Subject: Delivery hexacopter for hospital samples

Hello,

We carry blood and tissue samples between hospitals by car, and traffic makes the times unreliable. We want a medical delivery hexacopter to take over the short routes. We need 50 a year.

The payload is 2 kg, including the container and its cooling. The container needs an insulated space of at least 250 x 180 x 90 mm, held at 2 to 8 °C for an hour on a 30 °C day. The aircraft must leave it on the ground on command, with nobody near. Container and battery must stay put at 5 g, and the container must not drop if the power fails.

We already own the batteries and chargers: six-cell packs of 22.2 V and 22 Ah, 2.6 kg, up to 206 x 91 x 65 mm, with QS8 plugs. On one pack we need 0.29 hours in the air with a fifth of the charge left.

Take-off mass may be 12.5 kg at most. Our roof pads allow 1.7 m across the rotor tips. One driver must be able to pack the aircraft into a car without tools, with no piece larger than 800 x 800 x 650 mm, and must not be able to put it together wrongly.

We fly over streets, in light rain too. With one motor dead, the rest must have the lift for a landing under power. If everything fails, flight computer and main battery included, it must still come down at no more than 8 m/s. A normal touchdown at 1.5 m/s must leave no damage.

We aim at a build cost of 9,000 euros per aircraft, with its share of any tooling but without the battery.

Regards,
Head of sample logistics

The designer's answer:

**Lift, with one motor dead**

1. *Weight.* I budget 10.5 kg with the container packed but empty of samples. The container takes an estimated 1.4 kg of the 2 kg payload, so samples add 0.6 kg. Take-off is 11.1 kg, or 109 N: 18 N per rotor. If one motor stops, the opposite one has to idle to keep the aircraft level, and four rotors carry 27 N each.

2. *Rotors.* An 18-inch (457 mm) propeller on a 6008 outrunner gives about 39 N at 5,800 rpm and 0.9 N m. Four give 156 N. On a 1,050 mm circle the rotors stand 525 mm apart, with 68 mm between tips, and the aircraft measures 1,507 mm across the tips. Twenty-inch propellers with the same gap need a 1,152 mm circle. They would still fit the pad, at 1,660 mm, but they leave only 40 mm of the limit and lengthen every arm by 51 mm for lift I don't need.

3. *Flight time.* Hover takes about 0.45 N m at 4,100 rpm: 0.45 x 429 rad/s x 6 = 1.16 kW at the shafts. With losses and electronics I plan 1,350 W. The pack gives 22.2 x 22 x 0.8 / 1,350 = 0.29 h.

**Arms that a driver can fit**

4. *Plug-in or folding.* Assembled, the frame is too wide for the car. Six folding arms would put 39 N x 277 mm = 10.8 N m on each hinge and its lock, and flex the motor leads every day. Plug-in arms win. A 34 mm spigot slides 19 mm into a socket, and an M45 x 1.5 collar pulls its flange tight in four turns by hand. A connector inside joins power and signal.

5. *No wrong arm.* A key pin enters its flared slot 4 mm before the contacts meet. Arms for clockwise rotors have the key below and the others above. With that key alone, an arm could still be pushed upside down into a socket of the other hand. A second pin therefore stands 90° from the first on anticlockwise arms and 150° on clockwise ones, with slots to match. In a wrong socket one pin always meets the rim, 4.5 mm before the collar reaches its thread. The pins end 11.5 mm from the arm's axis, and the contacts reach out only 8.8 mm.

6. *Tube.* Aluminium, 32 x 1 mm. Peak thrust acts 274 mm from its inner end: 10.7 N m / 732 mm³ = 15 MPa. The rotor rises 0.3 mm.

**A cheap skin that needn't carry the arms**

7. *Body.* A moulded carbon shell could carry the arms alone, but moulds and lay-up at 50 a year work against the cost aim. I form the skin from 2 mm ABS and put a 1.52 mm aluminium rib behind each socket. The rib ends on a ring frame below and a deck ring above, 67 mm apart. At the rib's screws the moment is 39 N x 406 mm = 15.8 N m, so each ring takes about 240 N.

8. *Battery.* The hatch is 236 mm wide; a 206 x 91 mm pack measures 225 mm across its corners. Two stops 207 mm apart and two straps hold it. It sits 8 mm off centre, which takes back about a seventh of the parachute launcher's sideways moment. At 13 mm it would take back a quarter, but a sharp corner of the pack could then lie 119.5 mm from the hatch's middle and touch its edge at 118. The rotors trim the rest.

**Carrying the container and leaving it behind**

9. *Container.* A folded card box with a foam liner is cheap and light. Above the cold packs it leaves 280 x 200 x 100 mm. Heat gain is about 0.23 m² x 3.5 W/m²K x 25 K = 20 W, and 0.5 kg of cold pack at 200 kJ/kg lasts 83 minutes.

10. *Release.* An electromagnet would drop the box when power fails. A 5.95 mm steel pin through the box's handle doesn't. Its servo crank stands at dead centre when shut, so holding takes no power. At 5 g the pin carries 2 x 9.81 x 5 = 98 N, and friction at 0.2, once at the handle and again in the pin's bores, adds up to 39 N. The servo gives 0.6 N m / 10.9 mm = 55 N at its worst angle. A stroke of 16.6 mm takes the tip 4 mm clear of the gap.

11. *Clearance.* The box hangs 60 mm above the ground between skids 676 mm apart. Once dropped, its handle lies 9 mm below the lowest point of the release housing, and the aircraft lifts straight off. Crossed acetal struts bear on the roof in flight and stop it swinging.

12. *Legs.* Four 7075 tubes, 12 x 2 mm, act as springs. Each yields at 136 mm³ x 500 MPa = 68 N m, or 280 N at the skid, 240 mm out. I estimate 16 J for all four, which is 1.7 m/s. A milled bar joins opposite legs, so their bending moments close in it and not in the belly.

**When everything fails**

13. *Canopy.* With 4.5 m² and a drag coefficient of 0.8, the rate is √(2 x 109 / (1.225 x 0.8 x 4.5)) = 7.0 m/s.

14. *Ejection.* Gas and powder charges need replacing and special handling. A steel spring can be cocked again on site: 1.81 N/mm x 132 mm = 239 N, and 16 J over 130 mm. It stands between two aluminium plates, because plastic would creep under a load that stays on for months.

15. *Catch.* A hook holds a ball bearing on the piston. The hook's face is an arc about its own pivot, so the spring can't turn it. The servo needs an estimated 0.08 N m and is rated for 0.15. A trigger with its own cell stops the motors and fires it without the flight controller. A red screw locks the piston on the ground.

**Current, signals and rain**

16. *Power.* Hover draws 61 A. One six-layer board shares it among six outlets, and a 60 A speed controller sits under each motor in the pod's airflow. No lead runs outside an arm.

17. *Sensing.* Four 0.6 N/mm dampers under the 85 g flight controller give 27 Hz, well below the 68 Hz of the rotors in hover. Satellite receiver and compass stand on a mast, 238 mm from the centre.

18. *Water.* O-rings seal the arms and a soft gasket the lid. Pods, release housing and rangefinder mount have drains. The launcher's perforated cage lets spray reach the canopy's bag, and a wet canopy may open late, so the bag is of waterproof fabric.

**How fifty a year are made**

- Shells and lid: vacuum-formed, then routed; cheap moulds, drafted shapes.
- Pods: 300 pairs a year justify a mould; PC-ABS, 1° draft.
- Ribs, rings and metal plates: laser-cut aluminium, folded or tapped where needed; no dies.
- Belly plate, deck, floor plate: routed phenolic laminate.
- Sockets, spigots, collars: turned aluminium, so that the fits are true.
- Leg bridges, release body: milled. Legs: bent tube, with wide radii.
- Mounts, mast, housings, tees: PA12 powder printing, free of draft.
- Box: cut and creased card. Liner: die-cut foam.
- Bought: motors, propellers, speed controllers, servos, electronics, connectors, canopy, seals, fasteners.

**Order of assembly**

1. Put the lower shell on the belly plate; add ring frame, ribs, sockets, deck ring and seam strips; bond on the upper shell.
2. Screw on mast and launcher frame from outside. Build the launcher aside with its red screw in, slide it into its frame and pack it.
3. Lower in the wired power board and plug in the arm leads.
4. Fit the cargo holder, avionics, legs, struts and skids.
5. Fit deck, battery stops, hinge, lid and battery.
6. Build the arms aside, plug them in, hang the box.

For service, deck, floor plate and power board come out through the hatch. The power board needs the cargo holder off first, because two of its screws go in from below and the holder's plate covers one of them.

**Check against the brief**

- Payload 2 kg: met, but only about 0.6 kg of it is samples.
- Insulated space: met, 280 x 200 x 100 mm against 250 x 180 x 90 mm. One hour cold: to be tested; 83 minutes estimated.
- Release on command, held without power: met; whether the samples stand the box's 60 mm drop is to be tested.
- 5 g: pin met, 98 N x 7 mm / 4 / 20.7 mm³ = 8 MPa in bending against a yield of about 190 MPa; the card round the handle's eye, the box's sideways hold and the battery's straps are to be tested.
- Customer's pack: met. At 8 mm off centre even a sharp corner clears the hatch's edge, with 1.3 mm of sideways play in the strap slots: √(103.5² + 54.8²) = 117.1 mm against 118. 0.29 h: to be tested; the power budget gives it with no spare. If hover draws more than 1,350 W, mass must come off or larger propellers go on.
- Take-off mass: 11.1 kg estimated against 12.5; to be weighed.
- Rotor tips: met, 1,507 mm against 1,700 mm.
- Car: met; with the arms off, the body is 656 x 702 x 551 mm against 800 x 800 x 650 mm, and an arm is at most 532 mm long.
- No tools: met. No wrong assembly: missed; the keys keep every arm out of a socket of the other hand, but nothing prevents a flight with the parachute's red screw still in. A switch at the red screw must make the trigger hold the motors off until the screw is out. Once they run, the trigger must ignore it, so that a broken lead can't stop them over a street. The switch's place has to be worked out, since the wing nut that cocks the spring needs the room round the screw's head, and so have its lead into the body and its input on the trigger. Nor does anything prevent a flight with a collar left loose, since the contacts meet without it. A collar check, such as a switch under each, must hold the motors off before take-off; it has to be designed.
- One motor dead: lift met, 156 N against 109 N; control to be tested. The four motors then give about 0.63 N m, above their rated 0.5, so the aircraft must land at once.
- Descent 7.0 m/s: to be tested.
- Touchdown at 1.5 m/s: to be tested; 1.7 estimated.
- Light rain: to be tested, and the canopy's ejection with the launcher wet.
- 50 a year: the processes suit about one aircraft a week; assembly hours and delivery times are to be worked out.
- Cost: not costed; parts, labour and the share of tooling must be added up against the 9,000 euros before release. Formed shells, printed fittings, cut plates and the card box serve it.

Weak spots still open: hover uses 0.45 of the motors' rated 0.5 N m, so their temperature must be measured on a 30 °C day, on six rotors and on four. A parachute landing brings about 270 J against the legs' 16 J, so the legs will bend. How the battery escapes crushing must be worked out, and you must tell me whether bent legs are acceptable.

The model that follows doesn't have the red screw's switch or the collar check yet. I can't release the aircraft for flight until both are in it, and both, the keys and a wet ejection have been tested.

design.py (build123d, millimetres) builds the pieces and their assembly, and ends with product, the parts list, where each made piece names the folder of its shop programs. Its other words: bodies: what moves as one, the first standing still; joins: how the copies of a body hold; joints: a tree, each at 0 in the pose drawn; stops: copies that meet at the end of a range; loops: pins that close a linkage; springs: their two ends; cables: drawn only; order: each copy with the way it comes from, and how far; show: about six seconds of the product at work; along: threaded on before the wire is fixed; carries: the load of its use; yearly: how many are made in a year; spec: the ratings, loads, sizes and flows of such a product; drives: what moves each axis; tools: tool points with their payload; balances: it walks, flies, swims or balances. Part 1 of 5:

FILE: design.py
"""Medical delivery hexacopter: six plug-in arms, a cargo release with a gable box, and a parachute launcher."""
import functools
import math

from build123d import *


GLUE = 0.1  # bond line
CLEAR = {2.2: 2.4, 2.5: 2.9, 3: 3.4, 4: 4.5}  # clearance holes by screw size
PILOT = {2.2: 1.7, 2.9: 2.3}  # pilot holes for tapping screws
INSERT_D, INSERT_L, SHORT_INSERT_L = 4, 6, 4  # brass heat-set inserts M3
GROMMET_HOLE, GROMMET_BORE, GROMMET_D, GROMMET_FLANGE = 12, 8, 16, 2  # rubber grommet for a 2 mm panel
CLINCH = {3: (4.2, 6.3, 1.5), 4: (5.4, 7.9, 2)}  # self-clinching nuts: shank, body, height
COUNTERSINK_M3, HEAD_ROOM_M3 = 6.72, 6.4

# Rotor layout
ARM_ANGLES = range(30, 360, 60)
ARM_Z = 436
MOTOR_R = 525
BLADE_ANGLES = (40, 0, 57, 112, 12, 63)
SPINS = (1, -1, 1, -1, 1, -1)  # 1 is anticlockwise from above
ARM_ROLLS = [0 if spin > 0 else 180 for spin in SPINS]  # a clockwise arm has its key below, so that it fits no socket of the other hand upright

# Body shell
BODY_R, SIDE_R = 166, 81  # at the equator; radius of the curved side
BELLY_Z, BELLY_FILLET = 374, 16
RIM_Z, NECK_R, NECK_DRAFT, NECK_FILLET, RIM_FILLET = 507, 133, 5, 2, 4
WALL = 2
HATCH_R, FLOOR_OPENING_R = 118, 92
STUB_D, STUB_END, STUB_STRAIGHT, STUB_FLARE_R, STUB_ROOT, STUB_BLEND = 45, 233, 25, 210, 130, 20
STUB_SCREW_R, STUB_SCREW_ROLLS = 218, (45, 135, 225, 315)
CABLE_HOLE = 6.5
BUTTON_ANGLE, BUTTON_RISE, BUTTON_HOLE = 60, 20, 12.2  # arming button
SEAM_ANGLES = range(0, 360, 60)
STRIP_T, STRIP_ARC, STRIP_RISE, BACKING_BOSS_D = 2, 25, 7, 8  # strips inside the seam locate the shells and lap their joint
FITTING_GRIP = 6  # under the heads of the screws that hold mast and launcher
HARNESS_R, HARNESS_RISE = 187, 47  # where the parachute's cords go round the stubs, and lie on the shoulder

# Lid
LID_R, LID_H, LID_WALL = 141, 36, 1.5
LID_GAP, LID_RING_T, LID_RING_R = 5, 3, 140.5
LID_Z = RIM_Z + LID_GAP + LID_RING_T
LID_SPHERE = (LID_R**2 + LID_H**2) / (2 * LID_H)
GASKET_W, GASKET_H, GASKET_WALL = 4, 6.2, 0.6  # hollow; it takes 30 N all round
STAY_Y, STAY_LUG_R, CORD_D, CORD_HOLE = 113, 8, 2.4, 3
STAY_BIGHTS = (-56, -60)  # how far the slack cords lie toward the hinge; they are 271 and 261 long
HINGE_R, HINGE_L, HINGE_W, HINGE_PIN, LID_OPENS = 143.5, 26, 21, 2, 95
HINGE_SCREW_X, HINGE_SCREW_Y, LID_SCREW_Y, HINGE_STOP, HINGE_EARS = 125.5, 16, 7, 4, (7, 39)
HINGE_PLATE_R, HINGE_PLATE_W, HINGE_PLATE_ARC, HINGE_PLATE_T = 124, 10, 18, 3.04
LATCH_R, LATCH_NOSE, LATCH_TAIL, LATCH_WING, LATCH_W, LATCH_T = 151, 15, 20, 11, 10, 2.66
LATCH_WING_CORNER, LATCH_PEG, LATCH_TURN = 2, 4, 90
LATCH_Z = LID_Z + LID_H - LID_SPHERE + math.sqrt(LID_SPHERE**2 - (LATCH_R - LATCH_NOSE) ** 2)  # the nose bears on the dome
LATCH_SCREWS = [(-3.5, 40), (3.5, 40)]  # azimuth and rise on the curved side

# Inner frame
PLATE_T = 2
BELLY_R = 132
RING_R, RING_T = 128, 1.52
RING_SLOT_W, RING_SLOT_ARC, RING_SLOTS_FROM = 18, 10, {0: 6, 90: 17, 180: 6, 270: 17}  # lightening slots in pairs about these angles, clear of the ribs' feet
RING_TOP = BELLY_Z + WALL + RING_T
DECK_R, DECK_Z, DECK_SCREW_R = 114, 446, 108
DECK_RING, DECK_RING_T, DECK_RING_CORNER = (98, 113), 1.9, 10  # a hexagon; from its centre to the inner and the outer flats
RIB_T, RIB_TABS_X, RIB_TAB_W, RIB_SCREW = 1.52, (108, 126), 15, (119, 9)
RIB_FOOT, RIB_TOP = RING_TOP - ARM_Z, DECK_Z - DECK_RING_T - ARM_Z  # from the arm's axis
RIB_KNEE, RIB_SHOULDER, RIB_BEAM_X, RIB_FORK_X, RIB_END, RIB_PRONG = (132, -36), (134, 3), 168, 200, 225.5, (16.4, 20)
RIB_WINDOWS = [(140, -13, 22, 22, 0), (176, 0, 36, 22, 0)]
STRAP_X, STRAP_W, STRAP_T = 62, 20, 1.2
BATTERY, BATTERY_CORNER, BATTERY_PAD_T = (200, 90, 65), 7, 4
BATTERY_Y = 8  # off centre, to balance the launcher; further out, a sharp-cornered pack would touch the hatch's edge
BATTERY_STOP, BATTERY_STOP_X, BATTERY_STOP_FLOOR = (9.5, 20, 16), 103.5, 4  # room for a pack up to 206 long
DECK_SLOTS = (  # x, y, length, width, angle
    [(x, BATTERY_Y, 70, 9, 90) for x in range(-80, 81, 20)]
    + [(x, BATTERY_Y + y * (BATTERY[1] / 2 + 1), STRAP_W + 6, 4, 0) for x in (-STRAP_X, STRAP_X) for y in (-1, 1)]
    + [(x, -76, 34, 5, 90) for x in range(-36, 37, 12)]
    + [(x, 76, 34, 5, 90) for x in range(0, 37, 12)]
    + [(x * 66, y, 18, 5, 0) for x in (-1, 1) for y in (-70, -58, -48, 70)]
)
MAIN_PLUG_AT, MAIN_PLUG, MAIN_SCREW_X, MAIN_STANDOFF = (-32, 71), (32, 16), 21, 50  # QS8 panel socket
MAIN_FLANGE_T, MAIN_SOCKET_Z, MAIN_PLUG_H = 4, (-8, 18), 18
STANDOFF_X, STANDOFF_Y, STANDOFF_L, STANDOFF_AF, STANDOFF_STUD = 72, 24, 30, 5.5, 6
STANDOFFS = [(x, y) for x in (-STANDOFF_X, STANDOFF_X) for y in (-STANDOFF_Y, STANDOFF_Y)]
FLOOR_R, FLOOR_Z = 92, BELLY_Z + STANDOFF_L
FLOOR_TOP = FLOOR_Z + PLATE_T
DAMPERS = [(x, y) for x in (-31, 31) for y in (-31, 31)]
DAMPER_D, DAMPER_H, DAMPER_HOLE, DAMPER_FLANGE, DAMPER_WALL = 12, 10, 7, (10, 1.5), 1  # four of 0.6 N/mm carry the controller at 27 Hz
CONTROLLER, CONTROLLER_BASE = (70, 44, 15), 76
CONTROLLER_Z = FLOOR_TOP + DAMPER_H
POWER_R, POWER_T, POWER_STANDOFF = 50, 2, 10
POWER_Z = BELLY_Z + POWER_STANDOFF
POWER_TONGUE, POWER_TONGUE_PAST = (54, 70), 13
POWER_SCREW_R, POWER_SCREW_ANGLES, POWER_SCREW_HOLE = 43, (60, 180, 300), 3.2
MAIN_WIRE_HOLE, ARM_WIRE_HOLE = 5, 2.8
POLE_Y, MAIN_POLE_X = 6, 9
OUTLET_R, OUTLET_X, OUTLET, OUTLET_POLE_Y, ARM_PLUG_L, ARM_PLUG_NOSE = 36, (33, 49), (15.6, 8.2), 3.6, 12, 7  # XT60
FIVE_VOLT_AT, VOLTAGE_PLUG_AT, REGULATOR_PLUGS_AT = (-14, 7), (0, -27), ((-13, -27), (13, -27))
CARGO_CABLE_AT, CARGO_RISER_AT, SPARE_RISER_AT = (56, -24), (48, -6), (-62, 4)
FLOOR_SLOTS = [(0, 0, 44, 44, 0), (*CARGO_RISER_AT, 26, 11, 90), (*SPARE_RISER_AT, 26, 20, 90)]
FLOOR_NOTCH = (58, 30)  # round the main socket
RADIO, RADIO_AT = (52, 28, 12), (30, -60)
TRIGGER, TRIGGER_AT = (44, 28, 14), (-30, -60)
MODEM, MODEM_AT = (50, 30, 13), (28, 60)
RECEIVER, RECEIVER_AT = (22, 34, 10), (68, 0)
REGULATOR, REGULATORS_AT = (26, 16, 8), ((-54, -22), (54, -35))  # the flight controller's second supply; the cargo holder's
CURRENT_SENSOR = (16, 24, 10)

# Arm coupling; x counts outward from the joint face
JOINT_R = 248
THREAD_D, THREAD_PITCH, THREAD_L, THREAD_RELIEF_D = 45, 1.5, 6, 42.2  # M45 x 1.5
LOCK_RING_BORE, LOCK_RING_CORD, LOCK_GROOVE_W = 42, 2, 2.8  # an O-ring under the collar's skirt keeps it from shaking loose
LOCK_RING_X = -THREAD_L - LOCK_GROOVE_W / 2
SOCKET_L = 44
SOCKET_SLIT, SOCKET_SLIT_L = 1.6, 22  # for the prongs of the rib
SOCKET_D = STUB_D - 2 * WALL - 2 * GLUE
SOCKET_BORE, SOCKET_DEPTH, SOCKET_THROUGH = 34, 21, 32  # 34 H7
KEY_D, KEY_L, KEY_X, KEY_FROM = 3, 8, -9, 11.5  # the key is in its slot 4 mm before the contacts meet
SECOND_KEY_ROLLS = {1: 90, -1: 150}  # by spin, from the first key; an arm's two keys enter only a socket of its own hand
KEY_SLOT, KEY_SLOT_L, KEY_FLARE = 3.1, 11, 1.5
SOCKET_KEY_X, SOCKET_KEY_FROM, SOCKET_KEY_ROLL = -27, 12.2, 90  # a second pin clocks the connector's socket
NOSE_D, NOSE_L = SOCKET_BORE - 0.04, 19
ORING_BORE, ORING_CORD, ORING_X, ORING_GROOVE_D, ORING_GROOVE_W = 31, 1.5, -15.5, 31.6, 2
FLANGE_D, FLANGE_T = 42, 3
SPIGOT_SEAT_L, SPIGOT_BORE, PLUG_D, PLUG_L = 30, 25, 28, 13
COLLAR_D, COLLAR_FROM, COLLAR_BAND, COLLAR_TO, COLLAR_NOSE_D, COLLAR_LIP_D, COLLAR_RELIEF_D = 52, -12, 2, 9, 49, 33, 45.4
FLUTES, FLUTE_D, FLUTE_DEPTH = 20, 4.763, 1.2
TUBE_D, TUBE_WALL, TUBE_L, TUBE_SCREW_X = 32, 1, 225, 20
TUBE_FROM = JOINT_R + FLANGE_T
TUBE_SEAT_D = TUBE_D - 2 * TUBE_WALL - 2 * GLUE
POLE_Z, SIGNAL_Y, SIGNAL_Z, CONTACT_FUNNEL = -3, 4, 7, 0.8  # contacts of the arm connector

# Motor pod; z counts from the arm's axis
POD_R, POD_WALL, POD_DRAFT = 43, 2, 1
POD_FLOOR_Z, POD_FLOOR_R, POD_CORNER, POD_RIM_Z, POD_RIM_R = -35, 30, (40.5, -26.5), 31, 37.5
POD_MOUTH_R, POD_LIP_Z = 35.5, 22
POD_NECK_X, POD_BLEND = TUBE_FROM + TUBE_L - MOTOR_R, 5
POD_PLUG_L, POD_BORE, POD_SCREW_X, POD_LAP, POD_LAP_ARC = 28, 25.5, 14, 1.5, 290
POD_BOSS_D, POD_BOSS_H = 4.6, 6
POST_R, POST_D, POST_TOP, POST_WEB, POST_WELL = 28.5, 9.5, 1, 4, 6.4
LIMITER_D, LIMITER_BORE = 4.5, 3.2  # a steel sleeve in each post takes the screw's clamp load
CAP_H, CAP_HOLE_R, CAP_WALL, CAP_WINDOWS = 10, 14.5, 2, 6
TONGUE_T, TONGUE_W, BARB = 1.1, 7, 0.7
MOTOR_PLATE_T, MOTOR_PLATE_R, MOTOR_PLATE_HOLE, MOTOR_PLATE_LOBE = 3.04, 22, 14, 10
MOTOR_Z = POST_TOP + MOTOR_PLATE_T
SPEED_CONTROLLER = (46, 28, 11)

# Outrunner motor 6008
MOTOR_BASE_D, MOTOR_BASE_T, MOTOR_BOLT_R, MOTOR_TUBE_D, MOTOR_TUBE_H = 50, 5, 16, 22, 20
STATOR_D, STATOR_STACK, STATOR_Z, STATOR_SLOTS, MAGNETS = 60, 8, 13, 24, 28
BELL_D, BELL_FROM, BELL_TOP, HUB_D, HUB_TOP = 66, 7, 24.5, 26, 38
BEARING, BEARING_ZS = (6, 15, 5), (2, 15)  # 696

# Propeller 18 x 6.1
PROP_HUB_D, PROP_HUB_T, PROP_PILOT, PROP_BOLT_R, PROP_WASHER_T = 28, 7, 4, 9, 2
BLADE = (  # radius, chord, thickness, pitch angle, rise
    (5, 22, 6, 0, 0), (18, 21, 5.5, 5, 0), (34, 26, 4.5, 17, 0), (54, 37, 3.8, 21, 0), (80, 43, 3.2, 17, 0), (110, 41, 2.7, 13, 0.5),
    (145, 35, 2.2, 10, 1.5), (180, 27, 1.7, 8, 2.5), (208, 19, 1.3, 7, 3.5), (222, 12, 1, 6.5, 4), (228.5, 5, 0.7, 6, 4.5),
)
AEROFOIL = ((0.4, 0), (0.3, 0.45), (0.05, 0.6), (-0.3, 0.4), (-0.6, 0), (-0.3, -0.2), (0.05, -0.4), (0.3, -0.35))

# Landing gear
LEG_D, LEG_X = 12, 77
LEG_WALL, SKID_WALL = 2, 1  # four legs of 7075 spring back from 16 J, a touchdown at 1.7 m/s
CLAMP, CLAMP_Y, CLAMP_SCREW_X, CLAMP_SLIT = (33, 40, 16), 78, 11, 1.2
CLAMP_CORNER, CLAMP_TAP, CLAMP_BORE_L, CLAMP_SLIT_FROM, BRIDGE_WEB, BRIDGE_FILLET = 1.5, 8, 41, 5, 9, 5
LEG_Z = BELLY_Z - PLATE_T - CLAMP[2] / 2
LEG_FROM_Y, LEG_KNEE_Y, LEG_SLOPE, LEG_LEAN, LEG_BEND_RS = CLAMP_Y - CLAMP[1] / 2, 170, 52.5, 4, (110, 200)
SKID_Y, SKID_L = 338, 644
SLEEVE_D, SLEEVE_L, SLEEVE_X = 26, 56, 300
SLEEVE_BORE = 11.5  # stretched over the skid
SKID_Z = SLEEVE_D / 2
LEG_SHORT = 7  # from the skid's axis to the leg's end
TEE_D, TEE_L, TEE_H, TEE_FLANGE_W, TEE_FLANGE_T, TEE_GAP = 15, 44, 46, 23, 3, 0.6
TEE_SCREW_X, TEE_SCREW_ZS = 9, (13, 27, 41)
TEE_BOSS_D, TEE_BOSS_H = 4.8, 6

# Cargo box
BOX, BOX_Z, CARD = (410, 320, 197), 60, 1
ROOF_Z = BOX_Z + BOX[2]
ROOF_L, HANDLE_H, HANDLE_NOTCH = 405, 77, ((176, 59), (160, 59))
HAND_HOLE, HAND_HOLE_Z, EYE_D = (80, 24), 27, 8
GUIDE_NOTCH_X, GUIDE_NOTCH = 55, (20, 8)  # two notches in the handle's edge bring its eye before the pin
GABLE_W, GABLE_TOP_W, GABLE_L, GABLE_LEAN, GABLE_SLOT = 315, 50, 86, 28, (5, -5, 70)
GLUE_FLAP = 25
LINER, LINER_WALL, LINER_CORNER, COLD_PACK, LOGGER = (300, 220, 120), 10, 1, (160, 90, 20), (60, 36, 12)

# Cargo holder; y and z count from the pin's axis under the body's centre
PIN_Z = 316
RELEASE_PLATE, RELEASE_LOBE, RELEASE_PLATE_T = (210, 78), (-36, 14, 86), 1.9
RELEASE_STANDOFF = 14
RELEASE_TOP = LEG_Z - CLAMP[2] / 2 - RELEASE_STANDOFF - RELEASE_PLATE_T
RELEASE_WINDOWS = [(x, 12, 34, 26) for x in (-46, 42)]
SERVO_CABLE_AT, PANEL_PLUGS_AT, POWER_LAMP_PLUG_AT = (38, -24), (12, 5), (64, 6.5)
PIN_BORE, PIN_D, PIN_TIP, PIN_EYE, PIN_END, PIN_FLAT_X, PIN_FLAT_FROM = 6, 5.95, -9, 28, 32, 1, 23
CRANK, LINK, CRANK_TURN = 10, 24, 120
LINK_W, LINK_T, LINK_HOLE = 9, 3.04, 4.1
SERVO_Y = PIN_EYE + LINK + CRANK
SERVO, SERVO_EARS, SERVO_HOLES, SERVO_UP, SERVO_AXIS = (40.4, 20, 36.7), (54.5, 2.5), (49.5, 10), 10, 10.1  # standard servo
SERVO_SPLINE, SERVO_COLLAR_TOP, SERVO_ARM_TOP = 5.9, 11.6, 16.6
SERVO_X = PIN_FLAT_X - SERVO_ARM_TOP
SERVO_MID_Y = SERVO_Y + SERVO_AXIS - SERVO[0] / 2
FINGER_W, FINGERS, FINGER_BOTTOM, RELEASE_BASE_T = 14, ((-9.5, -3.5), (3.5, 22)), -9, 4
SERVO_POST, SERVO_POST_GAP = (10, 9), SERVO[0] + 0.6
RELEASE_SCREWS = ((0, 13), (SERVO_X - SERVO_POST[0] / 2, SERVO_MID_Y - SERVO_HOLES[0] / 2), (0, 70))
SHOULDER_D, SHOULDER_L, SHOULDER_THREAD = 4, 3.5, 3
HOUSING, HOUSING_Y, HOUSING_WALL, HOUSING_SCREW_X = (200, 27, 48), -24, 2, 93
LAMPS_AT, CARGO_BUTTON_Z = ((6, 13), (0, 35)), 22  # y and z of the red and the white lamp
SPOUT_X, SPOUT_D, SPOUT_H, SPOUT_BORE = -36, 14, 9, 3
SHELF, SHELF_TIP, SHELF_Z, BOX_SENSOR_X, BOX_SENSOR, BOX_SENSOR_EARS = (48, 22, 5), 8, 4, 122, (12, 10, 5), 10
FORK_W, FORK_GAP, FORK_JAW, FORK_THROAT_Z, FORK_MOUTH, FORK_PLAY = 10, 4, 3, 17, (21, 2), 0.5  # two flared forks lead the handle in
CARGO_BOARD, CARGO_BOARD_X, CARGO_BOARD_SCREW_X, CARGO_BOARD_Z = (70, 21, 1.6), 36, 31, 8
STEADY_T, STEADY_W, STEADY_FOOT_X, STEADY_HEAD, STEADY_HEAD_X = 8, 10, 70, (30, 17), 74
STEADY_Y = CLAMP_Y + CLAMP[1] / 2

# Parachute launcher; z counts from its underside, x points away from the body
LAUNCHER_R, LAUNCHER_ANGLE, LAUNCHER_Z = 218, 233, 353
CAGE_D, CAGE_H, CAGE_T, CAGE_SEAM = 86, 167, 0.91, 0.2
HEX_AF, HEX_STEP, HEX_ROWS, HEX_FROM, HEX_ROW_PITCH, HEX_CUT = 12.5, 21, 7, 56, 13.7, 2.6
GUIDE_ANGLES, GUIDE_Z, GUIDE_SLOT, PISTON_STROKE = (-90, 0, 90), 27.5, 4.4, 130
GUIDE_RUN_ON = 2  # below the cocked height, so that the piston stops on its stem
CAGE_SCREW_Z, CAGE_SCREW_ANGLES, SPINE_SCREW_ANGLES = 13, (-30, 30), (150, 210)
TOP_RING_D, TOP_RING_FROM, TOP_RING_TO, LUGS, LUG_R, LUG_W, LUG_FROM = 92, 161.5, 168.5, 8, 50, 9, 151
LUG_SCREW_Z, LUG_SCREW_SUNK, LUG_SCREW_L = 162.5, 0.9, 6.5  # the screws' flat ends stay inside the cage's wall, clear of piston and canopy
SPINE_W, SPINE_FROM, WING_W, WING_TO, SADDLE_H = 30, 6, 56, 20, 54
SPINE_RIB_W, SPINE_RIB_H = 4, 10  # two ribs behind the spine bring the spring's recoil to the saddle
LAUNCHER_SCREWS = [(LAUNCHER_ANGLE + a, rise) for a in (-3.5, 3.5) for rise in (-14, 14)]
LAUNCHER_CABLE_RISE = -37
BASE_D, BASE_H, BASE_WALL, BASE_FLOOR, BASE_LEDGE, PRINT_PLAY = 83.9, 20, 7, 1.8, 2, 0.3
SEAT_Z, SEAT_T, SEAT_SCREWS = 14.5, 3.04, ((-20, 16), (20, 16))  # the spring stands between two aluminium plates, so no plastic is loaded while it is cocked
SEAT_TOP = SEAT_Z + SEAT_T
PISTON_D, PISTON_BORE, PISTON_FROM, PISTON_CROWN, CROWN_SCREWS = 83.4, 75, 22, (65.5, 68), ((-24, 0), (24, 0))
PISTON_PILOT, PISTON_PILOT_Z = 70, 55  # centres the spring
PISTON_PLATE_Z = PISTON_CROWN[0] - SEAT_T
SPRING_D, SPRING_WIRE, SPRING_COILS, SPRING_FREE = 68, 4, 5.5, 177  # 239 N cocked, 16 J
ROLLER, ROLLER_Z, ROLLER_WASHER_T = (4, 13, 5), 38, 0.8  # 624
STEM, STEM_SCREW_PITCH, STEM_TAP = (10, 16, 43.5), 9, 8  # its end stops the piston 1.4 below the cocked height
STEM_Y, STEM_Z = ROLLER[2] / 2 + ROLLER_WASHER_T + STEM[1] / 2, PISTON_PLATE_Z - STEM[2]
SAFETY_L, SAFETY_HEAD = 25, (16, 3.5)  # holds the stem down on the ground; a long M4 rod and a wing nut in its place cock the spring
PIVOT_D, PIVOT_L, PIVOT_HOLE = 5, 12, 5.1
PIVOT_Z = SEAT_Z - PIVOT_D / 2
HOOK_T, HOOK_HUB, HOOK_NOSE, HOOK_DEPTH, HOOK_SHANK, HOOK_ELBOW, HOOK_TAIL_W = 2.28, 13, 2.5, 7, (7.2, 15.5), 17, 6.4
HOOK_R = ROLLER_Z - PIVOT_Z + ROLLER[1] / 2  # the hook's face is an arc about its pivot, so the spring gives it no moment
CATCH_SERVO_AT, CATCH_CRANK, CATCH_TURN, CATCH_CRANK_PIN = (13, -16), 4, 120, 2  # shut, the crank stands at dead centre
CATCH_SERVO_Z = PIVOT_Z - CATCH_CRANK
TETHER_FOOT_AT, TETHER_HEAD_AT, KNOT_D, TETHER_BUSH = (-25, 0), (-12, -8), 7, 6
MICRO, MICRO_EARS, MICRO_HOLES, MICRO_UP, MICRO_AXIS, MICRO_HORN = (23, 12, 27), (32.4, 2.5), 28, 8, 6, 13  # micro servo
BASE_CABLE_AT = (-18, -20)
COVER_D, COVER_H = 94, 7
COVER_PLUG_D, COVER_PLUG_L, COVER_TAPE, BRIDLE_GAP = 80.2, 6.5, (5, 3), 9  # the foam tape is squeezed by a third and holds with about 20 N
TIE_MOUNT, TIE_ANGLES, TIE_Z = (6, 20, 10), (-50, 50), 30

# Mast, antenna and rangefinder
MAST_X, MAST_TOP, MAST_RISE, MAST_BORE = 238, 537, 7, 5
MAST_SECTIONS = ((0, 18), (0.2, 14), (0.4, 12), (0.6, 12), (0.8, 15), (1, 24))  # along the stem; diameter
SEAM_CLEAR = 0.05  # the foot bridges the seam of the shells
MAST_SCREWS = [(-7.5, MAST_RISE), (7.5, MAST_RISE)]
GNSS_D, GNSS_H, GNSS_SEAT_T, GNSS_SCREW_R = 68, 11, 2, 20
ANTENNA_ANGLE, ANTENNA_D, ANTENNA_L, ANTENNA_STUD = 330, 10, 150, 6.35  # SMA bulkhead
SENSOR_ANGLE, SENSOR_R, SENSOR, SENSOR_SCREW_Y = 90, 180, (18, 22, 13), 15
SENSOR_DRAIN_D, SENSOR_DRAIN_AT = 4, (170, 15)
PAD_RISE, PAD_X, PAD_W, PAD_H, PAD_BOSS = -40, (140, 190), 40, 30, 24
PAD_SCREWS = [(-5, PAD_RISE), (5, PAD_RISE)]
STROBE = (20, 5, 9)
STROBE_LEAD_X, STROBE_LEAD_Z, STROBE_LEAD_ROLL = 182, -51.5, 160

UP = (Align.CENTER, Align.CENTER, Align.MIN)
DOWN = (Align.CENTER, Align.CENTER, Align.MAX)
ALONG_X = (0, 90, 0)
ALONG_Y = (90, 0, 0)
FLIP = Rot(180, 0, 0)


def polar(r, angle):
    return r * math.cos(math.radians(angle)), r * math.sin(math.radians(angle))


def aim(point, way):
    """A place whose z axis points along way."""
    return Plane(point, z_dir=way).location


def on_side(azimuth, rise, inset=0):
    """A place on the body's curved side, with z pointing inward."""
    r, z = polar(SIDE_R - inset, rise)
    out, up = polar(1, rise)
    return Rot(0, 0, azimuth) * aim((BODY_R - SIDE_R + r, 0, z), (-out, 0, -up))


def round_arm(x, r, roll):
    """A place on a cylinder about the x axis, with z pointing outward; roll counts from the top."""
    return Rot(roll, 0, 0) * Pos(x, 0, r)


def round_cage(angle, r, z):
    return Rot(0, 0, angle) * Pos(r, 0, z) * Rot(*ALONG_X)


def stub_radius(x):
    return STUB_D / 2 + (STUB_END - STUB_STRAIGHT - x) ** 2 / (2 * STUB_FLARE_R)


def span(low, high):
    """Middle and length of an interval."""
    return (low + high) / 2, high - low


def folded(points, thickness):
    """The section of a folded sheet along its middle line; the inner bend radius is one thickness."""
    with BuildSketch() as section:
        with BuildLine():
            FilletPolyline(*points, radius=1.5 * thickness)
        trace(line_width=thickness)
    return section.sketch


def slotted(slots):
    with BuildSketch() as openings:
        for x, y, length, width, angle in slots:
            with Locations((x, y)):
                if length > width:
                    SlotOverall(length, width, rotation=angle)
                else:
                    Circle(width / 2)
    return openings.sketch


def turned(profile, axis=Axis.X):
    """A solid of revolution from (along the axis, diameter) corners."""
    with BuildPart() as solid:
        with BuildSketch(Plane.XY if axis == Axis.X else Plane.XZ):
            Polygon(*[(s, d / 2) if axis == Axis.X else (d / 2, s) for s, d in profile], align=None)
        revolve(axis=axis)
    return solid.part


LEG_SCREWS = [(x + dx, y) for y in (-CLAMP_Y, CLAMP_Y) for x in (-LEG_X, LEG_X) for dx in (-CLAMP_SCREW_X, CLAMP_SCREW_X)]
RIB_SCREWS = [tuple(Vector(RIB_SCREW).rotate(Axis.Z, a))[:2] for a in ARM_ANGLES]
DECK_SCREWS = [polar(DECK_SCREW_R, a) for a in SEAM_ANGLES]
POWER_SCREWS = [polar(POWER_SCREW_R, a) for a in POWER_SCREW_ANGLES]
HINGE_SCREWS = [(-HINGE_SCREW_X, y) for y in (-HINGE_SCREW_Y, HINGE_SCREW_Y)]
LID_SCREWS = [(-HINGE_SCREW_X, y) for y in (-LID_SCREW_Y, LID_SCREW_Y)]
PLUG_SCREWS = [(MAIN_PLUG_AT[0] + x, MAIN_PLUG_AT[1]) for x in (-MAIN_SCREW_X, MAIN_SCREW_X)]
STUB_SCREWS = [Rot(0, 0, a) * round_arm(STUB_SCREW_R, STUB_D / 2, roll) for a in ARM_ANGLES for roll in STUB_SCREW_ROLLS]
# Azimuth and rise of the screws that hold the fittings: from within while the shells are apart, and from outside into a backing
INNER_SCREWS = LATCH_SCREWS + [(angle + a, rise) for angle in (ANTENNA_ANGLE, SENSOR_ANGLE) for a, rise in PAD_SCREWS]
OUTER_SCREWS = MAST_SCREWS + LAUNCHER_SCREWS
SIDE_CABLES = [(0, MAST_RISE), (LAUNCHER_ANGLE, LAUNCHER_CABLE_RISE), (ANTENNA_ANGLE, PAD_RISE), (SENSOR_ANGLE, PAD_RISE)]
STROBE_LEAD = Rot(0, 0, ANTENNA_ANGLE) * round_arm(STROBE_LEAD_X, stub_radius(STROBE_LEAD_X), STROBE_LEAD_ROLL) * FLIP


def shell_holes(side):
    """Place (z inward) and diameter of each hole in the upper (1) or lower (-1) shell."""
    holes = [(place * FLIP, CLEAR[2.5]) for place in STUB_SCREWS]
    holes += [(on_side(*at), CLEAR[3]) for at in INNER_SCREWS + OUTER_SCREWS] + [(on_side(*at), CABLE_HOLE) for at in SIDE_CABLES]
    holes += [(on_side(BUTTON_ANGLE, BUTTON_RISE), BUTTON_HOLE), (STROBE_LEAD, CLEAR[3])]
    holes += [(Pos(*at, RIM_Z - ARM_Z) * FLIP, CLEAR[2.5]) for at in HINGE_SCREWS]
    holes += [(Pos(*at, BELLY_Z - ARM_Z), CLEAR[4]) for at in LEG_SCREWS] + [(Pos(*at, BELLY_Z - ARM_Z), CLEAR[3]) for at in RIB_SCREWS]
    return [(place, d) for place, d in holes if place.position.Z * side > 0]


# ---------------------------------------------------------------- body


@functools.cache
def skin(side, inset=0, stub_end=STUB_END):
    """The upper (1) or lower (-1) half of the body with its six stubs, as one solid; inset gives the room inside."""
    hub, neck = BODY_R - SIDE_R, NECK_R - inset
    height = (RIM_Z - ARM_Z if side > 0 else ARM_Z - BELLY_Z) - inset
    r, flare, straight_from = STUB_D / 2 - inset, STUB_FLARE_R + inset, STUB_END - STUB_STRAIGHT
    with BuildPart() as stub:
        with BuildSketch():
            with BuildLine():
                root = r + flare - math.sqrt(flare**2 - (straight_from - STUB_ROOT) ** 2)
                line = Polyline((STUB_ROOT, root), (STUB_ROOT, 0), (stub_end, 0), (stub_end, r), (straight_from, r))
                TangentArc(line @ 1, line @ 0, tangent=(-1, 0))
            make_face()
        revolve(axis=Axis.X, revolution_arc=180)
    with BuildPart() as body:
        with BuildSketch(Plane.XZ) as profile:
            with Locations((hub, 0)):
                Circle(SIDE_R - inset)
            if side > 0:
                Polygon((0, 0), (neck + height * math.tan(math.radians(NECK_DRAFT)), 0), (neck, height), (0, height), align=None)
            else:
                Rectangle(hub, height, align=Align.MIN)
            Rectangle(2 * BODY_R, height, align=Align.MIN, mode=Mode.INTERSECT)
            for corner, radius in ((-2, NECK_FILLET + inset), (-1, RIM_FILLET - inset)) if side > 0 else ((-1, BELLY_FILLET - inset),):
                fillet(profile.vertices().filter_by(lambda v: v.X > hub).sort_by(Axis.Y)[corner], radius)
        revolve(axis=Axis.Z)
        with PolarLocations(0, len(ARM_ANGLES), ARM_ANGLES[0]):
            add(stub.part)
        fillet(body.edges(Select.NEW).filter_by(GeomType.BSPLINE), STUB_BLEND + inset)
        if side < 0:
            mirror(about=Plane.XY, mode=Mode.REPLACE)
    return body.part


STUB_RUN_OUT = STUB_END + 14  # the room inside runs past the stubs' ends


def shell_half(side):
    with BuildPart() as shell:
        add(skin(side))
        add(skin(side, WALL, STUB_RUN_OUT), mode=Mode.SUBTRACT)
        split(bisect_by=Plane.XY.offset(side * GLUE), keep=Keep.TOP if side > 0 else Keep.BOTTOM)
        Cylinder(HATCH_R if side > 0 else FLOOR_OPENING_R, 2 * BODY_R, mode=Mode.SUBTRACT)
        holes = shell_holes(side)
        for size in sorted({d for _, d in holes}):
            with Locations(*[place for place, d in holes if d == size]):
                Cylinder(size / 2, 4 * WALL, mode=Mode.SUBTRACT)
    return shell.part


def make_upper_shell():
    return shell_half(1)


def make_lower_shell():
    return shell_half(-1)


def seam_strip(azimuth, low, high, screws=()):
    """A strip that lies inside the seam between two stubs, from one rise to another, with a boss and an insert's hole behind each screw."""
    hub, face = BODY_R - SIDE_R, SIDE_R - WALL - GLUE / 2
    places = [on_side(a - azimuth, rise, WALL + GLUE) for a, rise in screws]
    with BuildPart() as strip:
        with BuildSketch(Plane.XZ.rotated((0, 0, -STRIP_ARC / 2))):
            with Locations((hub, 0)):
                Polygon((0, 0), polar(2 * face, low), polar(2 * face, high), align=None)
        revolve(axis=Axis.Z, revolution_arc=STRIP_ARC)
        for radius, mode in ((face, Mode.INTERSECT), (face - STRIP_T, Mode.SUBTRACT)):
            Torus(hub, radius, rotation=(0, 0, 180), mode=mode)
        if places:
            with Locations(*[place * Pos(0, 0, STRIP_T / 2) for place in places]):
                Cylinder(BACKING_BOSS_D / 2, INSERT_L + 1, align=UP)
            add(insert_holes([place * FLIP for place in places]), mode=Mode.SUBTRACT)
    return strip.part


MAST_SEAM, LAUNCHER_SEAM = 0, 60 * round(LAUNCHER_ANGLE / 60)


def make_seam_strip():
    return seam_strip(0, -STRIP_RISE, STRIP_RISE)


def make_mast_backing():
    with BuildPart() as backing:
        add(seam_strip(MAST_SEAM, -STRIP_RISE, MAST_RISE + STRIP_RISE, MAST_SCREWS))
        with Locations(on_side(0, MAST_RISE)):
            Cylinder(CABLE_HOLE / 2, 6 * WALL, mode=Mode.SUBTRACT)
    return backing.part


def make_launcher_backing():
    reach = LAUNCHER_SCREWS[-1][1] + STRIP_RISE
    return seam_strip(LAUNCHER_SEAM, -reach, reach, LAUNCHER_SCREWS)


def make_lid():
    with BuildPart() as lid:
        with BuildSketch(Plane.XZ):
            with Locations((0, LID_H - LID_SPHERE)):
                Circle(LID_SPHERE)
                Circle(LID_SPHERE - LID_WALL, mode=Mode.SUBTRACT)
            with Locations((0, GLUE)):
                Rectangle(2 * LID_R, 2 * LID_H, align=Align.MIN, mode=Mode.INTERSECT)
        revolve(axis=Axis.Z)
    return lid.part


def make_lid_ring():
    with BuildPart() as ring:
        with BuildSketch():
            Circle(LID_RING_R)
            Circle(HATCH_R, mode=Mode.SUBTRACT)
            for y in (-STAY_Y, STAY_Y):  # lugs for the stay cords
                SlotCenterPoint((0, math.copysign(HATCH_R, y)), (0, y), 2 * STAY_LUG_R)
                with Locations((0, y)):
                    Circle(CORD_HOLE / 2, mode=Mode.SUBTRACT)
            with Locations(*LID_SCREWS):
                Circle(CLEAR[2.5] / 2, mode=Mode.SUBTRACT)
        extrude(amount=LID_RING_T)
    return ring.part


def make_lid_gasket():
    with BuildPart() as gasket:
        with BuildSketch(Plane.XZ):
            for inset, mode in ((0, Mode.ADD), (GASKET_WALL, Mode.SUBTRACT)):
                with BuildSketch(mode=Mode.PRIVATE) as section:
                    with Locations((HATCH_R + GASKET_W / 2, GASKET_H / 2)):
                        Rectangle(GASKET_W - 2 * inset, GASKET_H - 2 * inset)
                    fillet(section.vertices().group_by(Axis.Y)[-1], GASKET_W / 2 - inset - 0.1)
                add(section.sketch, mode=mode)
        revolve(axis=Axis.Z)
    return gasket.part


def hinge_leaf(side):
    """A leaf below (-1) or above (1) the pin, which runs along y; the slope behind the pin is the stop."""
    t, pitch = LID_GAP / 2, HINGE_L / 3
    heel = HINGE_STOP / math.tan(math.radians(LID_OPENS / 2))
    with BuildPart() as leaf:
        with BuildSketch(Plane.XZ):
            Polygon((HINGE_W, side * t), (0, side * t), (0, side * HINGE_STOP), (-heel, side * HINGE_STOP), (0, 0), (HINGE_W, 0), align=None)
        extrude(amount=HINGE_L / 2, both=True)
        for k in (-1, 0, 1):
            with Locations((0, k * pitch, 0)):
                if (k == 0) == (side > 0):
                    Cylinder(t - 0.1, pitch - 0.1, rotation=ALONG_Y)
                else:
                    Cylinder(t, pitch, rotation=ALONG_Y, mode=Mode.SUBTRACT)
        if side > 0:
            Cylinder(HINGE_PIN / 2 + 0.03, HINGE_L, rotation=ALONG_Y, mode=Mode.SUBTRACT)
        else:
            Cylinder(HINGE_PIN / 2, HINGE_L, rotation=ALONG_Y)
            with Locations((HINGE_W - HINGE_EARS[0] / 2, 0)):  # ears beside the other leaf
                Box(*HINGE_EARS, t, align=DOWN)
        with Locations(*[(HINGE_R + x, y) for x, y in (LID_SCREWS if side > 0 else HINGE_SCREWS)]):
            Cylinder((2.5 if side > 0 else CLEAR[2.5]) / 2, 2 * LID_GAP, mode=Mode.SUBTRACT)
    return leaf.part


def make_hinge_body_leaf():
    return hinge_leaf(-1)


def make_hinge_lid_leaf():
    return hinge_leaf(1)


def make_hinge_plate():  # a tapped plate under the rim
    with BuildPart() as plate:
        with BuildSketch():
            with BuildLine(mode=Mode.PRIVATE) as middle:
                CenterArc((0, 0), HINGE_PLATE_R, 180 - HINGE_PLATE_ARC / 2, HINGE_PLATE_ARC)
            SlotArc(middle.line.edge(), HINGE_PLATE_W)
            with Locations(*HINGE_SCREWS):
                Circle(2.5 / 2, mode=Mode.SUBTRACT)
        extrude(amount=HINGE_PLATE_T)
    return plate.part


def screw_seats(places):
    """Clearance holes with room for the heads, for the screws that hold a fitting from outside; each place's z points into the body."""
    with BuildPart() as seats:
        with Locations(*places):
            Cylinder(CLEAR[3] / 2, 2 * FITTING_GRIP)
        with Locations(*[place * Pos(0, 0, -FITTING_GRIP) for place in places]):
            Cylinder(HEAD_ROOM_M3 / 2, 2 * FITTING_GRIP, align=DOWN)
    return seats.part


def insert_holes(places):
    """Blind holes for heat-set inserts, each along its place's -z."""
    with BuildPart() as holes:
        with Locations(*[place * Pos(0, 0, 1) for place in places]):
            Cylinder(INSERT_D / 2, INSERT_L + 2, align=DOWN)
    return holes.part


def make_latch_post():
    top = LATCH_Z - ARM_Z
    with BuildPart() as post:
        with Locations(on_side(0, LATCH_SCREWS[0][1]) * Pos(0, 0, 3)):
            Cylinder(8, 12, align=DOWN)
        with Locations(*[on_side(*at) * Pos(0, 0, 3) for at in LATCH_SCREWS]):
            Cylinder(5, 12, align=DOWN)
        with Locations((LATCH_R, 0, top)):
            Cylinder(LATCH_W / 2 + 1, 36, align=DOWN)
        peg = (LATCH_R - (LATCH_W + LATCH_PEG) / 2, (LATCH_W + LATCH_PEG) / 2)  # stops the latch both shut and open
        with BuildSketch(Plane.XY.offset(top)):
            SlotCenterPoint((Vector(peg) + Vector(LATCH_R, 0)) / 2, peg, LATCH_PEG + 0.4)
        extrude(amount=-2 * LATCH_PEG)
        with Locations((*peg, top)):
            Cylinder(LATCH_PEG / 2, LATCH_T, align=UP)
        Torus(BODY_R - SIDE_R, SIDE_R, rotation=(0, 0, 180), mode=Mode.SUBTRACT)
        add(insert_holes([*[on_side(*at) for at in LATCH_SCREWS], Pos(LATCH_R, 0, top)]), mode=Mode.SUBTRACT)
    return post.part


def make_latch():  # a turn button with a wing; the dome's slope is the ramp on which its nose draws the lid down
    nose, mid = LATCH_W / 2 - LATCH_NOSE, LATCH_T / 2
    with BuildPart() as latch:
        with BuildSketch(Plane.XZ):
            add(folded([(nose, mid), (LATCH_TAIL, mid), (LATCH_TAIL, -LATCH_WING)], LATCH_T))
        extrude(amount=LATCH_W / 2, both=True)
        fillet(latch.edges().filter_by(Axis.X).group_by(Axis.Z)[0], LATCH_WING_CORNER)
        with Locations((nose, 0)):
            Cylinder(LATCH_W / 2, LATCH_T, align=UP)
        Hole(LINK_HOLE / 2)
    return latch.part


BELLY_HOLES = {CLEAR[3]: RIB_SCREWS + STANDOFFS + POWER_SCREWS + PLUG_SCREWS, CLEAR[4]: LEG_SCREWS, GROMMET_HOLE: [CARGO_CABLE_AT]}
DECK_HOLES = {CLEAR[3]: DECK_SCREWS}
FLOOR_HOLES = {CLEAR[3]: STANDOFFS, DAMPER_HOLE: DAMPERS}
PLUG_WINDOW = (MAIN_PLUG[0] + 1.6, MAIN_PLUG[1] + 1.6, 2.5)


def routed_disc(radius, holes, slots=()):
    with BuildPart() as plate:
        with BuildSketch():
            Circle(radius)
            if slots:
                add(slotted(slots), mode=Mode.SUBTRACT)
            for d, places in holes.items():
                with Locations(*places):
                    Circle(d / 2, mode=Mode.SUBTRACT)
        extrude(amount=PLATE_T)
    return plate.part


def make_belly_plate():
    return routed_disc(BELLY_R, BELLY_HOLES)


def make_floor_plate():
    with BuildPart() as plate:
        add(routed_disc(FLOOR_R, FLOOR_HOLES, FLOOR_SLOTS))
        with BuildSketch():
            with Locations((MAIN_PLUG_AT[0], MAIN_PLUG_AT[1] + FLOOR_NOTCH[1] / 2)):
                RectangleRounded(FLOOR_NOTCH[0], 2 * FLOOR_NOTCH[1], 5)
        extrude(amount=PLATE_T, mode=Mode.SUBTRACT)
    return plate.part


def make_deck():
    with BuildPart() as deck:
        add(routed_disc(DECK_R, DECK_HOLES, DECK_SLOTS))
        with BuildSketch():
            with Locations(MAIN_PLUG_AT):
                RectangleRounded(*PLUG_WINDOW)
        extrude(amount=PLATE_T, mode=Mode.SUBTRACT)
    return deck.part


def make_ring_frame():
    with BuildPart() as ring:
        with BuildSketch():
            Circle(RING_R)
            Circle(FLOOR_OPENING_R, mode=Mode.SUBTRACT)
            with Locations(*LEG_SCREWS):
                Circle(CLINCH[4][0] / 2, mode=Mode.SUBTRACT)
            with Locations(*RIB_SCREWS):
                Circle(CLEAR[3] / 2, mode=Mode.SUBTRACT)
            for angle, start in RING_SLOTS_FROM.items():
                for way in (-1, 1):
                    with BuildLine(mode=Mode.PRIVATE) as middle:
                        CenterArc((0, 0), (RING_R + FLOOR_OPENING_R) / 2, angle + way * start, way * RING_SLOT_ARC)
                    SlotArc(middle.line.edge(), RING_SLOT_W, mode=Mode.SUBTRACT)
        extrude(amount=RING_T)
    return ring.part


RIB_BENDS_Z = (RIB_FOOT + 2 * RIB_T, RIB_TOP - 2 * RIB_T)


def rib_web():
    """The flat part of a rib, in radius and height from the arm's axis."""
    (inner, outer), (foot, top), (bore, prong) = RIB_TABS_X, RIB_BENDS_Z, RIB_PRONG
    fork = [(RIB_BEAM_X, -prong), (RIB_END, -prong), (RIB_END, -bore), (RIB_FORK_X, -bore)]
    with BuildSketch() as web:
        Polygon(
            (inner, foot), (outer, foot), (outer, foot + 5), RIB_KNEE, *fork, *[(x, -z) for x, z in fork[::-1]], RIB_SHOULDER, (outer, RIB_SHOULDER[1]), (outer, top), (inner, top),
            align=None,
        )
        fillet(web.vertices().filter_by(lambda v: outer + 1 < v.X < RIB_END - 1), 5)
        fillet(web.vertices().filter_by(lambda v: v.X > outer - 1 and foot + 1 < v.Y < top - 1 and v.X < outer + 1), 1.5)
        add(slotted(RIB_WINDOWS), mode=Mode.SUBTRACT)
    return web.sketch


def make_arm_rib():
    """Carries an arm's 14 N m from the socket to the ring frame and the deck ring, at under 70 MPa."""
    with BuildPart() as rib:
        with BuildSketch(Plane.XZ):
            add(rib_web())
        extrude(amount=RIB_T / 2, both=True)
        with BuildSketch(Plane.YZ.offset(RIB_TABS_X[0])):
            for face, way in ((RIB_FOOT, 1), (RIB_TOP, -1)):
                mid = face + way * RIB_T / 2
                add(folded([(0, mid + way * 2 * RIB_T), (0, mid), (RIB_TAB_W, mid)], RIB_T))
        extrude(amount=span(*RIB_TABS_X)[1])
        with Locations(RIB_SCREW):
            Hole(CLINCH[3][0] / 2)
    return rib.part


STAY_HOLES = [(way * RIB_SCREW[1], way * RIB_SCREW[0]) for way in (1, -1)]


def make_deck_ring():
    """Six straight struts between the ribs' heads; the deck lies on them."""
    with BuildPart() as ring:
        with BuildSketch() as outline:
            for apothem, mode in zip(DECK_RING[::-1], (Mode.ADD, Mode.SUBTRACT)):
                RegularPolygon(apothem, 6, major_radius=False, rotation=ARM_ANGLES[0], mode=mode)
            fillet(outline.vertices(), DECK_RING_CORNER)
            for d, places in ((CLEAR[3], RIB_SCREWS), (CLINCH[3][0], DECK_SCREWS), (CORD_HOLE, STAY_HOLES)):
                with Locations(*places):
                    Circle(d / 2, mode=Mode.SUBTRACT)
        extrude(amount=DECK_RING_T)
    return ring.part


def make_battery_stop():
    with BuildPart() as stop:
        with Locations((BATTERY_STOP_X + BATTERY_STOP[0] / 2, 0)):
            Box(*BATTERY_STOP, align=UP)
        chamfer(stop.edges().group_by(Axis.Z)[-1].sort_by(Axis.X)[0], 1.5)
        fillet(stop.edges().filter_by(Axis.Z).group_by(Axis.X)[-1], 2)
        with Locations((DECK_SCREW_R, 0, BATTERY_STOP[2])):
            CounterBoreHole(CLEAR[3] / 2, HEAD_ROOM_M3 / 2, BATTERY_STOP[2] - BATTERY_STOP_FLOOR)
    return stop.part


# ---------------------------------------------------------------- arms

SOCKET_SHOULDER = STUB_END - JOINT_R
SOCKET_OUTSIDE = [
    (0, THREAD_D - 2), (-1, THREAD_D), (-THREAD_L, THREAD_D), (-THREAD_L, THREAD_RELIEF_D), (-THREAD_L - LOCK_GROOVE_W, THREAD_RELIEF_D),
    (-THREAD_L - LOCK_GROOVE_W, STUB_D), (SOCKET_SHOULDER, STUB_D), (SOCKET_SHOULDER, SOCKET_D), (0.5 - SOCKET_L, SOCKET_D), (-SOCKET_L, SOCKET_D - 1),
]
SOCKET_INSIDE = [(0, SOCKET_BORE + 1), (-1, SOCKET_BORE), (-SOCKET_DEPTH, SOCKET_BORE), (-SOCKET_DEPTH, SOCKET_THROUGH), (-SOCKET_L, SOCKET_THROUGH)]
SPIGOT_END = FLANGE_T + SPIGOT_SEAT_L
SPIGOT_NOSE = [(-NOSE_L, NOSE_D - 1), (1 - NOSE_L, NOSE_D), (0, NOSE_D), (0, FLANGE_D), (FLANGE_T, FLANGE_D)]
SPIGOT_SEAT = [(SPIGOT_END, TUBE_SEAT_D - 1), (SPIGOT_END - 0.5, TUBE_SEAT_D), (FLANGE_T, TUBE_SEAT_D)]
SPIGOT_INSIDE = [(-NOSE_L, PLUG_D + 1), (0.5 - NOSE_L, PLUG_D), (PLUG_L - NOSE_L, PLUG_D), (PLUG_L - NOSE_L, SPIGOT_BORE), (SPIGOT_END, SPIGOT_BORE)]
COLLAR_OUTSIDE = [
    (COLLAR_FROM, COLLAR_D - 1.6), (COLLAR_FROM + 0.8, COLLAR_D), (COLLAR_BAND, COLLAR_D), (COLLAR_BAND, COLLAR_NOSE_D),
    (COLLAR_TO - 2, COLLAR_NOSE_D), (COLLAR_TO, COLLAR_NOSE_D - 4),
]
COLLAR_INSIDE = [
    (COLLAR_FROM, COLLAR_RELIEF_D + 1), (COLLAR_FROM + 0.5, COLLAR_RELIEF_D), (-THREAD_L, COLLAR_RELIEF_D), (-THREAD_L, THREAD_D), (0, THREAD_D),
    (0, COLLAR_RELIEF_D), (FLANGE_T, COLLAR_RELIEF_D), (FLANGE_T, COLLAR_LIP_D), (COLLAR_TO, COLLAR_LIP_D),
]
SOCKET_TAPS = [round_arm(STUB_SCREW_R - JOINT_R, SOCKET_D / 2, roll) for roll in STUB_SCREW_ROLLS]
SPIGOT_TAPS = [round_arm(FLANGE_T + TUBE_SCREW_X, TUBE_SEAT_D / 2, roll) for roll in (90, 270)]
SPIGOT_KEY, SOCKET_KEY = round_arm(KEY_X, KEY_FROM, 0), round_arm(SOCKET_KEY_X, SOCKET_KEY_FROM, SOCKET_KEY_ROLL)
SECOND_KEYS = {spin: round_arm(KEY_X, KEY_FROM, roll) for spin, roll in SECOND_KEY_ROLLS.items()}

TUBE_HOLES = [(round_arm(TUBE_SCREW_X, TUBE_D / 2, roll), CLEAR[2.5]) for roll in (90, 270)] + [(round_arm(TUBE_L - POD_SCREW_X, TUBE_D / 2, 180), CLEAR[2.2])]


def arm_socket(spin):
    with BuildPart() as socket:
        add(turned(SOCKET_OUTSIDE + SOCKET_INSIDE[::-1]))
        for roll in (0, SECOND_KEY_ROLLS[spin]):  # flared slots for the arm's key pins
            with BuildSketch(round_arm(0, 0, roll)):
                Rectangle(2 * KEY_SLOT_L, KEY_SLOT)
                Polygon((0, -KEY_SLOT / 2 - KEY_FLARE), (0, KEY_SLOT / 2 + KEY_FLARE), (-KEY_SLOT / 2 - KEY_FLARE, 0), align=None)
            extrude(amount=THREAD_D, mode=Mode.SUBTRACT)
        with Locations((-SOCKET_L, 0)):
            Box(2 * SOCKET_SLIT_L, SOCKET_SLIT, THREAD_D, mode=Mode.SUBTRACT)
        with Locations(SOCKET_KEY):
            Cylinder(KEY_D / 2 - 0.01, 2 * KEY_L, align=UP, mode=Mode.SUBTRACT)
        with Locations(*SOCKET_TAPS):
            Hole(2.5 / 2, 6)
    return socket.part


def make_anticlockwise_arm_socket():
    return arm_socket(1)


def make_clockwise_arm_socket():
    return arm_socket(-1)


def arm_spigot(spin):
    with BuildPart() as spigot:
        add(turned(SPIGOT_NOSE + SPIGOT_SEAT[::-1] + SPIGOT_INSIDE[::-1]))
        with BuildSketch(Plane.YZ.offset(ORING_X)):
            Circle(FLANGE_D / 2)
            Circle(ORING_GROOVE_D / 2, mode=Mode.SUBTRACT)
        extrude(amount=ORING_GROOVE_W / 2, both=True, mode=Mode.SUBTRACT)
        with Locations(*[round_arm(KEY_X, NOSE_D / 2, roll) for roll in (0, SECOND_KEY_ROLLS[spin])]):
            Hole(KEY_D / 2 - 0.01, 6)
        with Locations(*SPIGOT_TAPS):
            Hole(2.5 / 2, 4)
    return spigot.part


def make_anticlockwise_arm_spigot():
    return arm_spigot(1)


def make_clockwise_arm_spigot():
    return arm_spigot(-1)


def make_collar():
    with BuildPart() as collar:
        add(turned(COLLAR_OUTSIDE + COLLAR_INSIDE[::-1]))
        with BuildSketch(Plane.YZ.offset(COLLAR_FROM)):
            with PolarLocations((COLLAR_D + FLUTE_D) / 2 - FLUTE_DEPTH, FLUTES):
                Circle(FLUTE_D / 2)
        extrude(amount=COLLAR_BAND - COLLAR_FROM, mode=Mode.SUBTRACT)
    return collar.part


def make_arm_tube():
    with BuildPart() as tube:
        with BuildSketch(Plane.YZ):
            Circle(TUBE_D / 2)
            Circle(TUBE_D / 2 - TUBE_WALL, mode=Mode.SUBTRACT)
        extrude(amount=TUBE_L)
        for place, d in TUBE_HOLES:
            with Locations(place):
                Hole(d / 2, 3)
    return tube.part


def pod_barrel(side, inset=0):
    """The upper (1) or lower (-1) half of the pod's cup; inset gives the room inside."""
    widest, draft = (POD_R - inset, 0), (-math.tan(math.radians(POD_DRAFT)), side)
    with BuildPart() as barrel:
        with BuildSketch(Plane.XZ):
            with BuildLine():
                if side > 0:
                    ends = Polyline(widest, (0, 0), (0, POD_RIM_Z), (POD_RIM_R - inset, POD_RIM_Z))
                    TangentArc(widest, ends @ 1, tangent=draft)
                else:
                    corner = (POD_CORNER[0] - inset, POD_CORNER[1] + inset / 4)
                    ends = Polyline(widest, (0, 0), (0, POD_FLOOR_Z + inset), (POD_FLOOR_R, POD_FLOOR_Z + inset))
                    TangentArc(ends @ 1, corner, tangent=(1, 0))
                    TangentArc(widest, corner, tangent=draft)
            make_face()
        revolve(axis=Axis.Z)
    return barrel.part


def pod_neck(profile, side):
    with BuildPart() as neck:
        with BuildSketch():
            Polygon(*[(x, d / 2) for x, d in profile], align=None)
        revolve(axis=Axis.X, revolution_arc=180)
        if side < 0:
            mirror(about=Plane.XY, mode=Mode.REPLACE)
    return neck.part


POD_TIP_X = POD_NECK_X - POD_PLUG_L


def pod_skin(side):
    with BuildPart() as half:
        add(pod_barrel(side))
        add(pod_neck([(POD_NECK_X, 0), (POD_NECK_X, TUBE_D), (-POD_FLOOR_R, TUBE_D), (-POD_FLOOR_R, 0)], side))
        fillet(half.edges(Select.NEW).filter_by(GeomType.BSPLINE), POD_BLEND)
        add(pod_neck([(POD_TIP_X, 0), (POD_TIP_X, TUBE_SEAT_D - 1.6), (POD_TIP_X + 0.8, TUBE_SEAT_D), (POD_NECK_X, TUBE_SEAT_D), (POD_NECK_X, 0)], side))
    return half.part


def pod_lap(inner, outer, height, arc):
    """A ring on the parting plane that stops short of the neck."""
    with BuildPart() as lap:
        with BuildSketch(Plane.XZ.rotated((0, 0, -arc / 2))):
            Polygon((inner, 0), (outer, 0), (outer, height), (inner, height), align=None)
        revolve(axis=Axis.Z, revolution_arc=arc)
    return lap.part


def pod_room(side):
    with BuildPart() as room:
        add(pod_barrel(side, POD_WALL))
        add(pod_neck([(POD_TIP_X, 0), (POD_TIP_X, POD_BORE), (POD_NECK_X + 2, POD_BORE), (-POD_FLOOR_R, TUBE_D + 2), (-POD_FLOOR_R, 0)], side))
        if side > 0:
            add(pod_lap(POD_MOUTH_R, POD_R - POD_WALL / 2, POD_LAP + GLUE, POD_LAP_ARC + 2))
            split(bisect_by=Plane.XY.offset(POD_LIP_Z), keep=Keep.BOTTOM)
            fillet(room.edges().group_by(Axis.Z)[-1], POD_WALL / 2)
    return room.part


def pod_posts():  # for the motor plate, and a boss for the screw in the neck
    with BuildPart() as posts:
        with BuildSketch(Plane.XY.offset(POST_TOP)):
            with PolarLocations(POST_R, 4, 45):
                Circle(POST_D / 2)
        extrude(amount=POD_FLOOR_Z + POD_WALL - 0.5 - POST_TOP, taper=-POD_DRAFT)
        with BuildSketch(Plane.XY.offset(POD_BOSS_H - TUBE_SEAT_D / 2)):
            with Locations((POD_NECK_X - POD_SCREW_X, 0)):
                Circle(POD_BOSS_D / 2)
        extrude(amount=1 - POD_BOSS_H, taper=-POD_DRAFT)
    return posts.part


def pod_openings(side):
    """The mouth of the upper half; the screws' wells, the cooling and drain slots and the pilot hole of the lower."""
    with BuildPart() as openings:
        if side > 0:
            add(turned([(POD_LIP_Z, 0), (POD_LIP_Z, 2 * POD_MOUTH_R), (POD_RIM_Z - 0.5, 2 * POD_MOUTH_R + 0.3), (POD_RIM_Z, 2 * POD_MOUTH_R + 1.3), (POD_RIM_Z, 0)], Axis.Z))
        else:
            web = POST_TOP - POST_WEB
            with PolarLocations(POST_R, 4, 45):
                add(turned([(POD_FLOOR_Z, 0), (POD_FLOOR_Z, POST_WELL + 1), (web, POST_WELL), (web, LIMITER_D - 0.04), (POST_TOP, LIMITER_D - 0.04), (POST_TOP, 0)], Axis.Z))
            with BuildSketch(Plane.XY.offset(POD_FLOOR_Z)):
                add(slotted([(0, way * y, length, 3, 0) for way in (-1, 1) for y, length in ((18, 24), (24, 20))]))
                add(slotted([(way * 26.5, 0, 20, 4, 90) for way in (-1, 1)]))
            extrude(amount=POD_WALL)
            with Locations((POD_NECK_X - POD_SCREW_X, 0, POD_BOSS_H - TUBE_SEAT_D / 2)):
                Cylinder(PILOT[2.2] / 2, POD_BOSS_H + 1, align=DOWN)
    return openings.part


def make_upper_pod():
    with BuildPart() as half:
        add(pod_skin(1))
        add(pod_room(1), mode=Mode.SUBTRACT)
        add(pod_openings(1), mode=Mode.SUBTRACT)
    return half.part
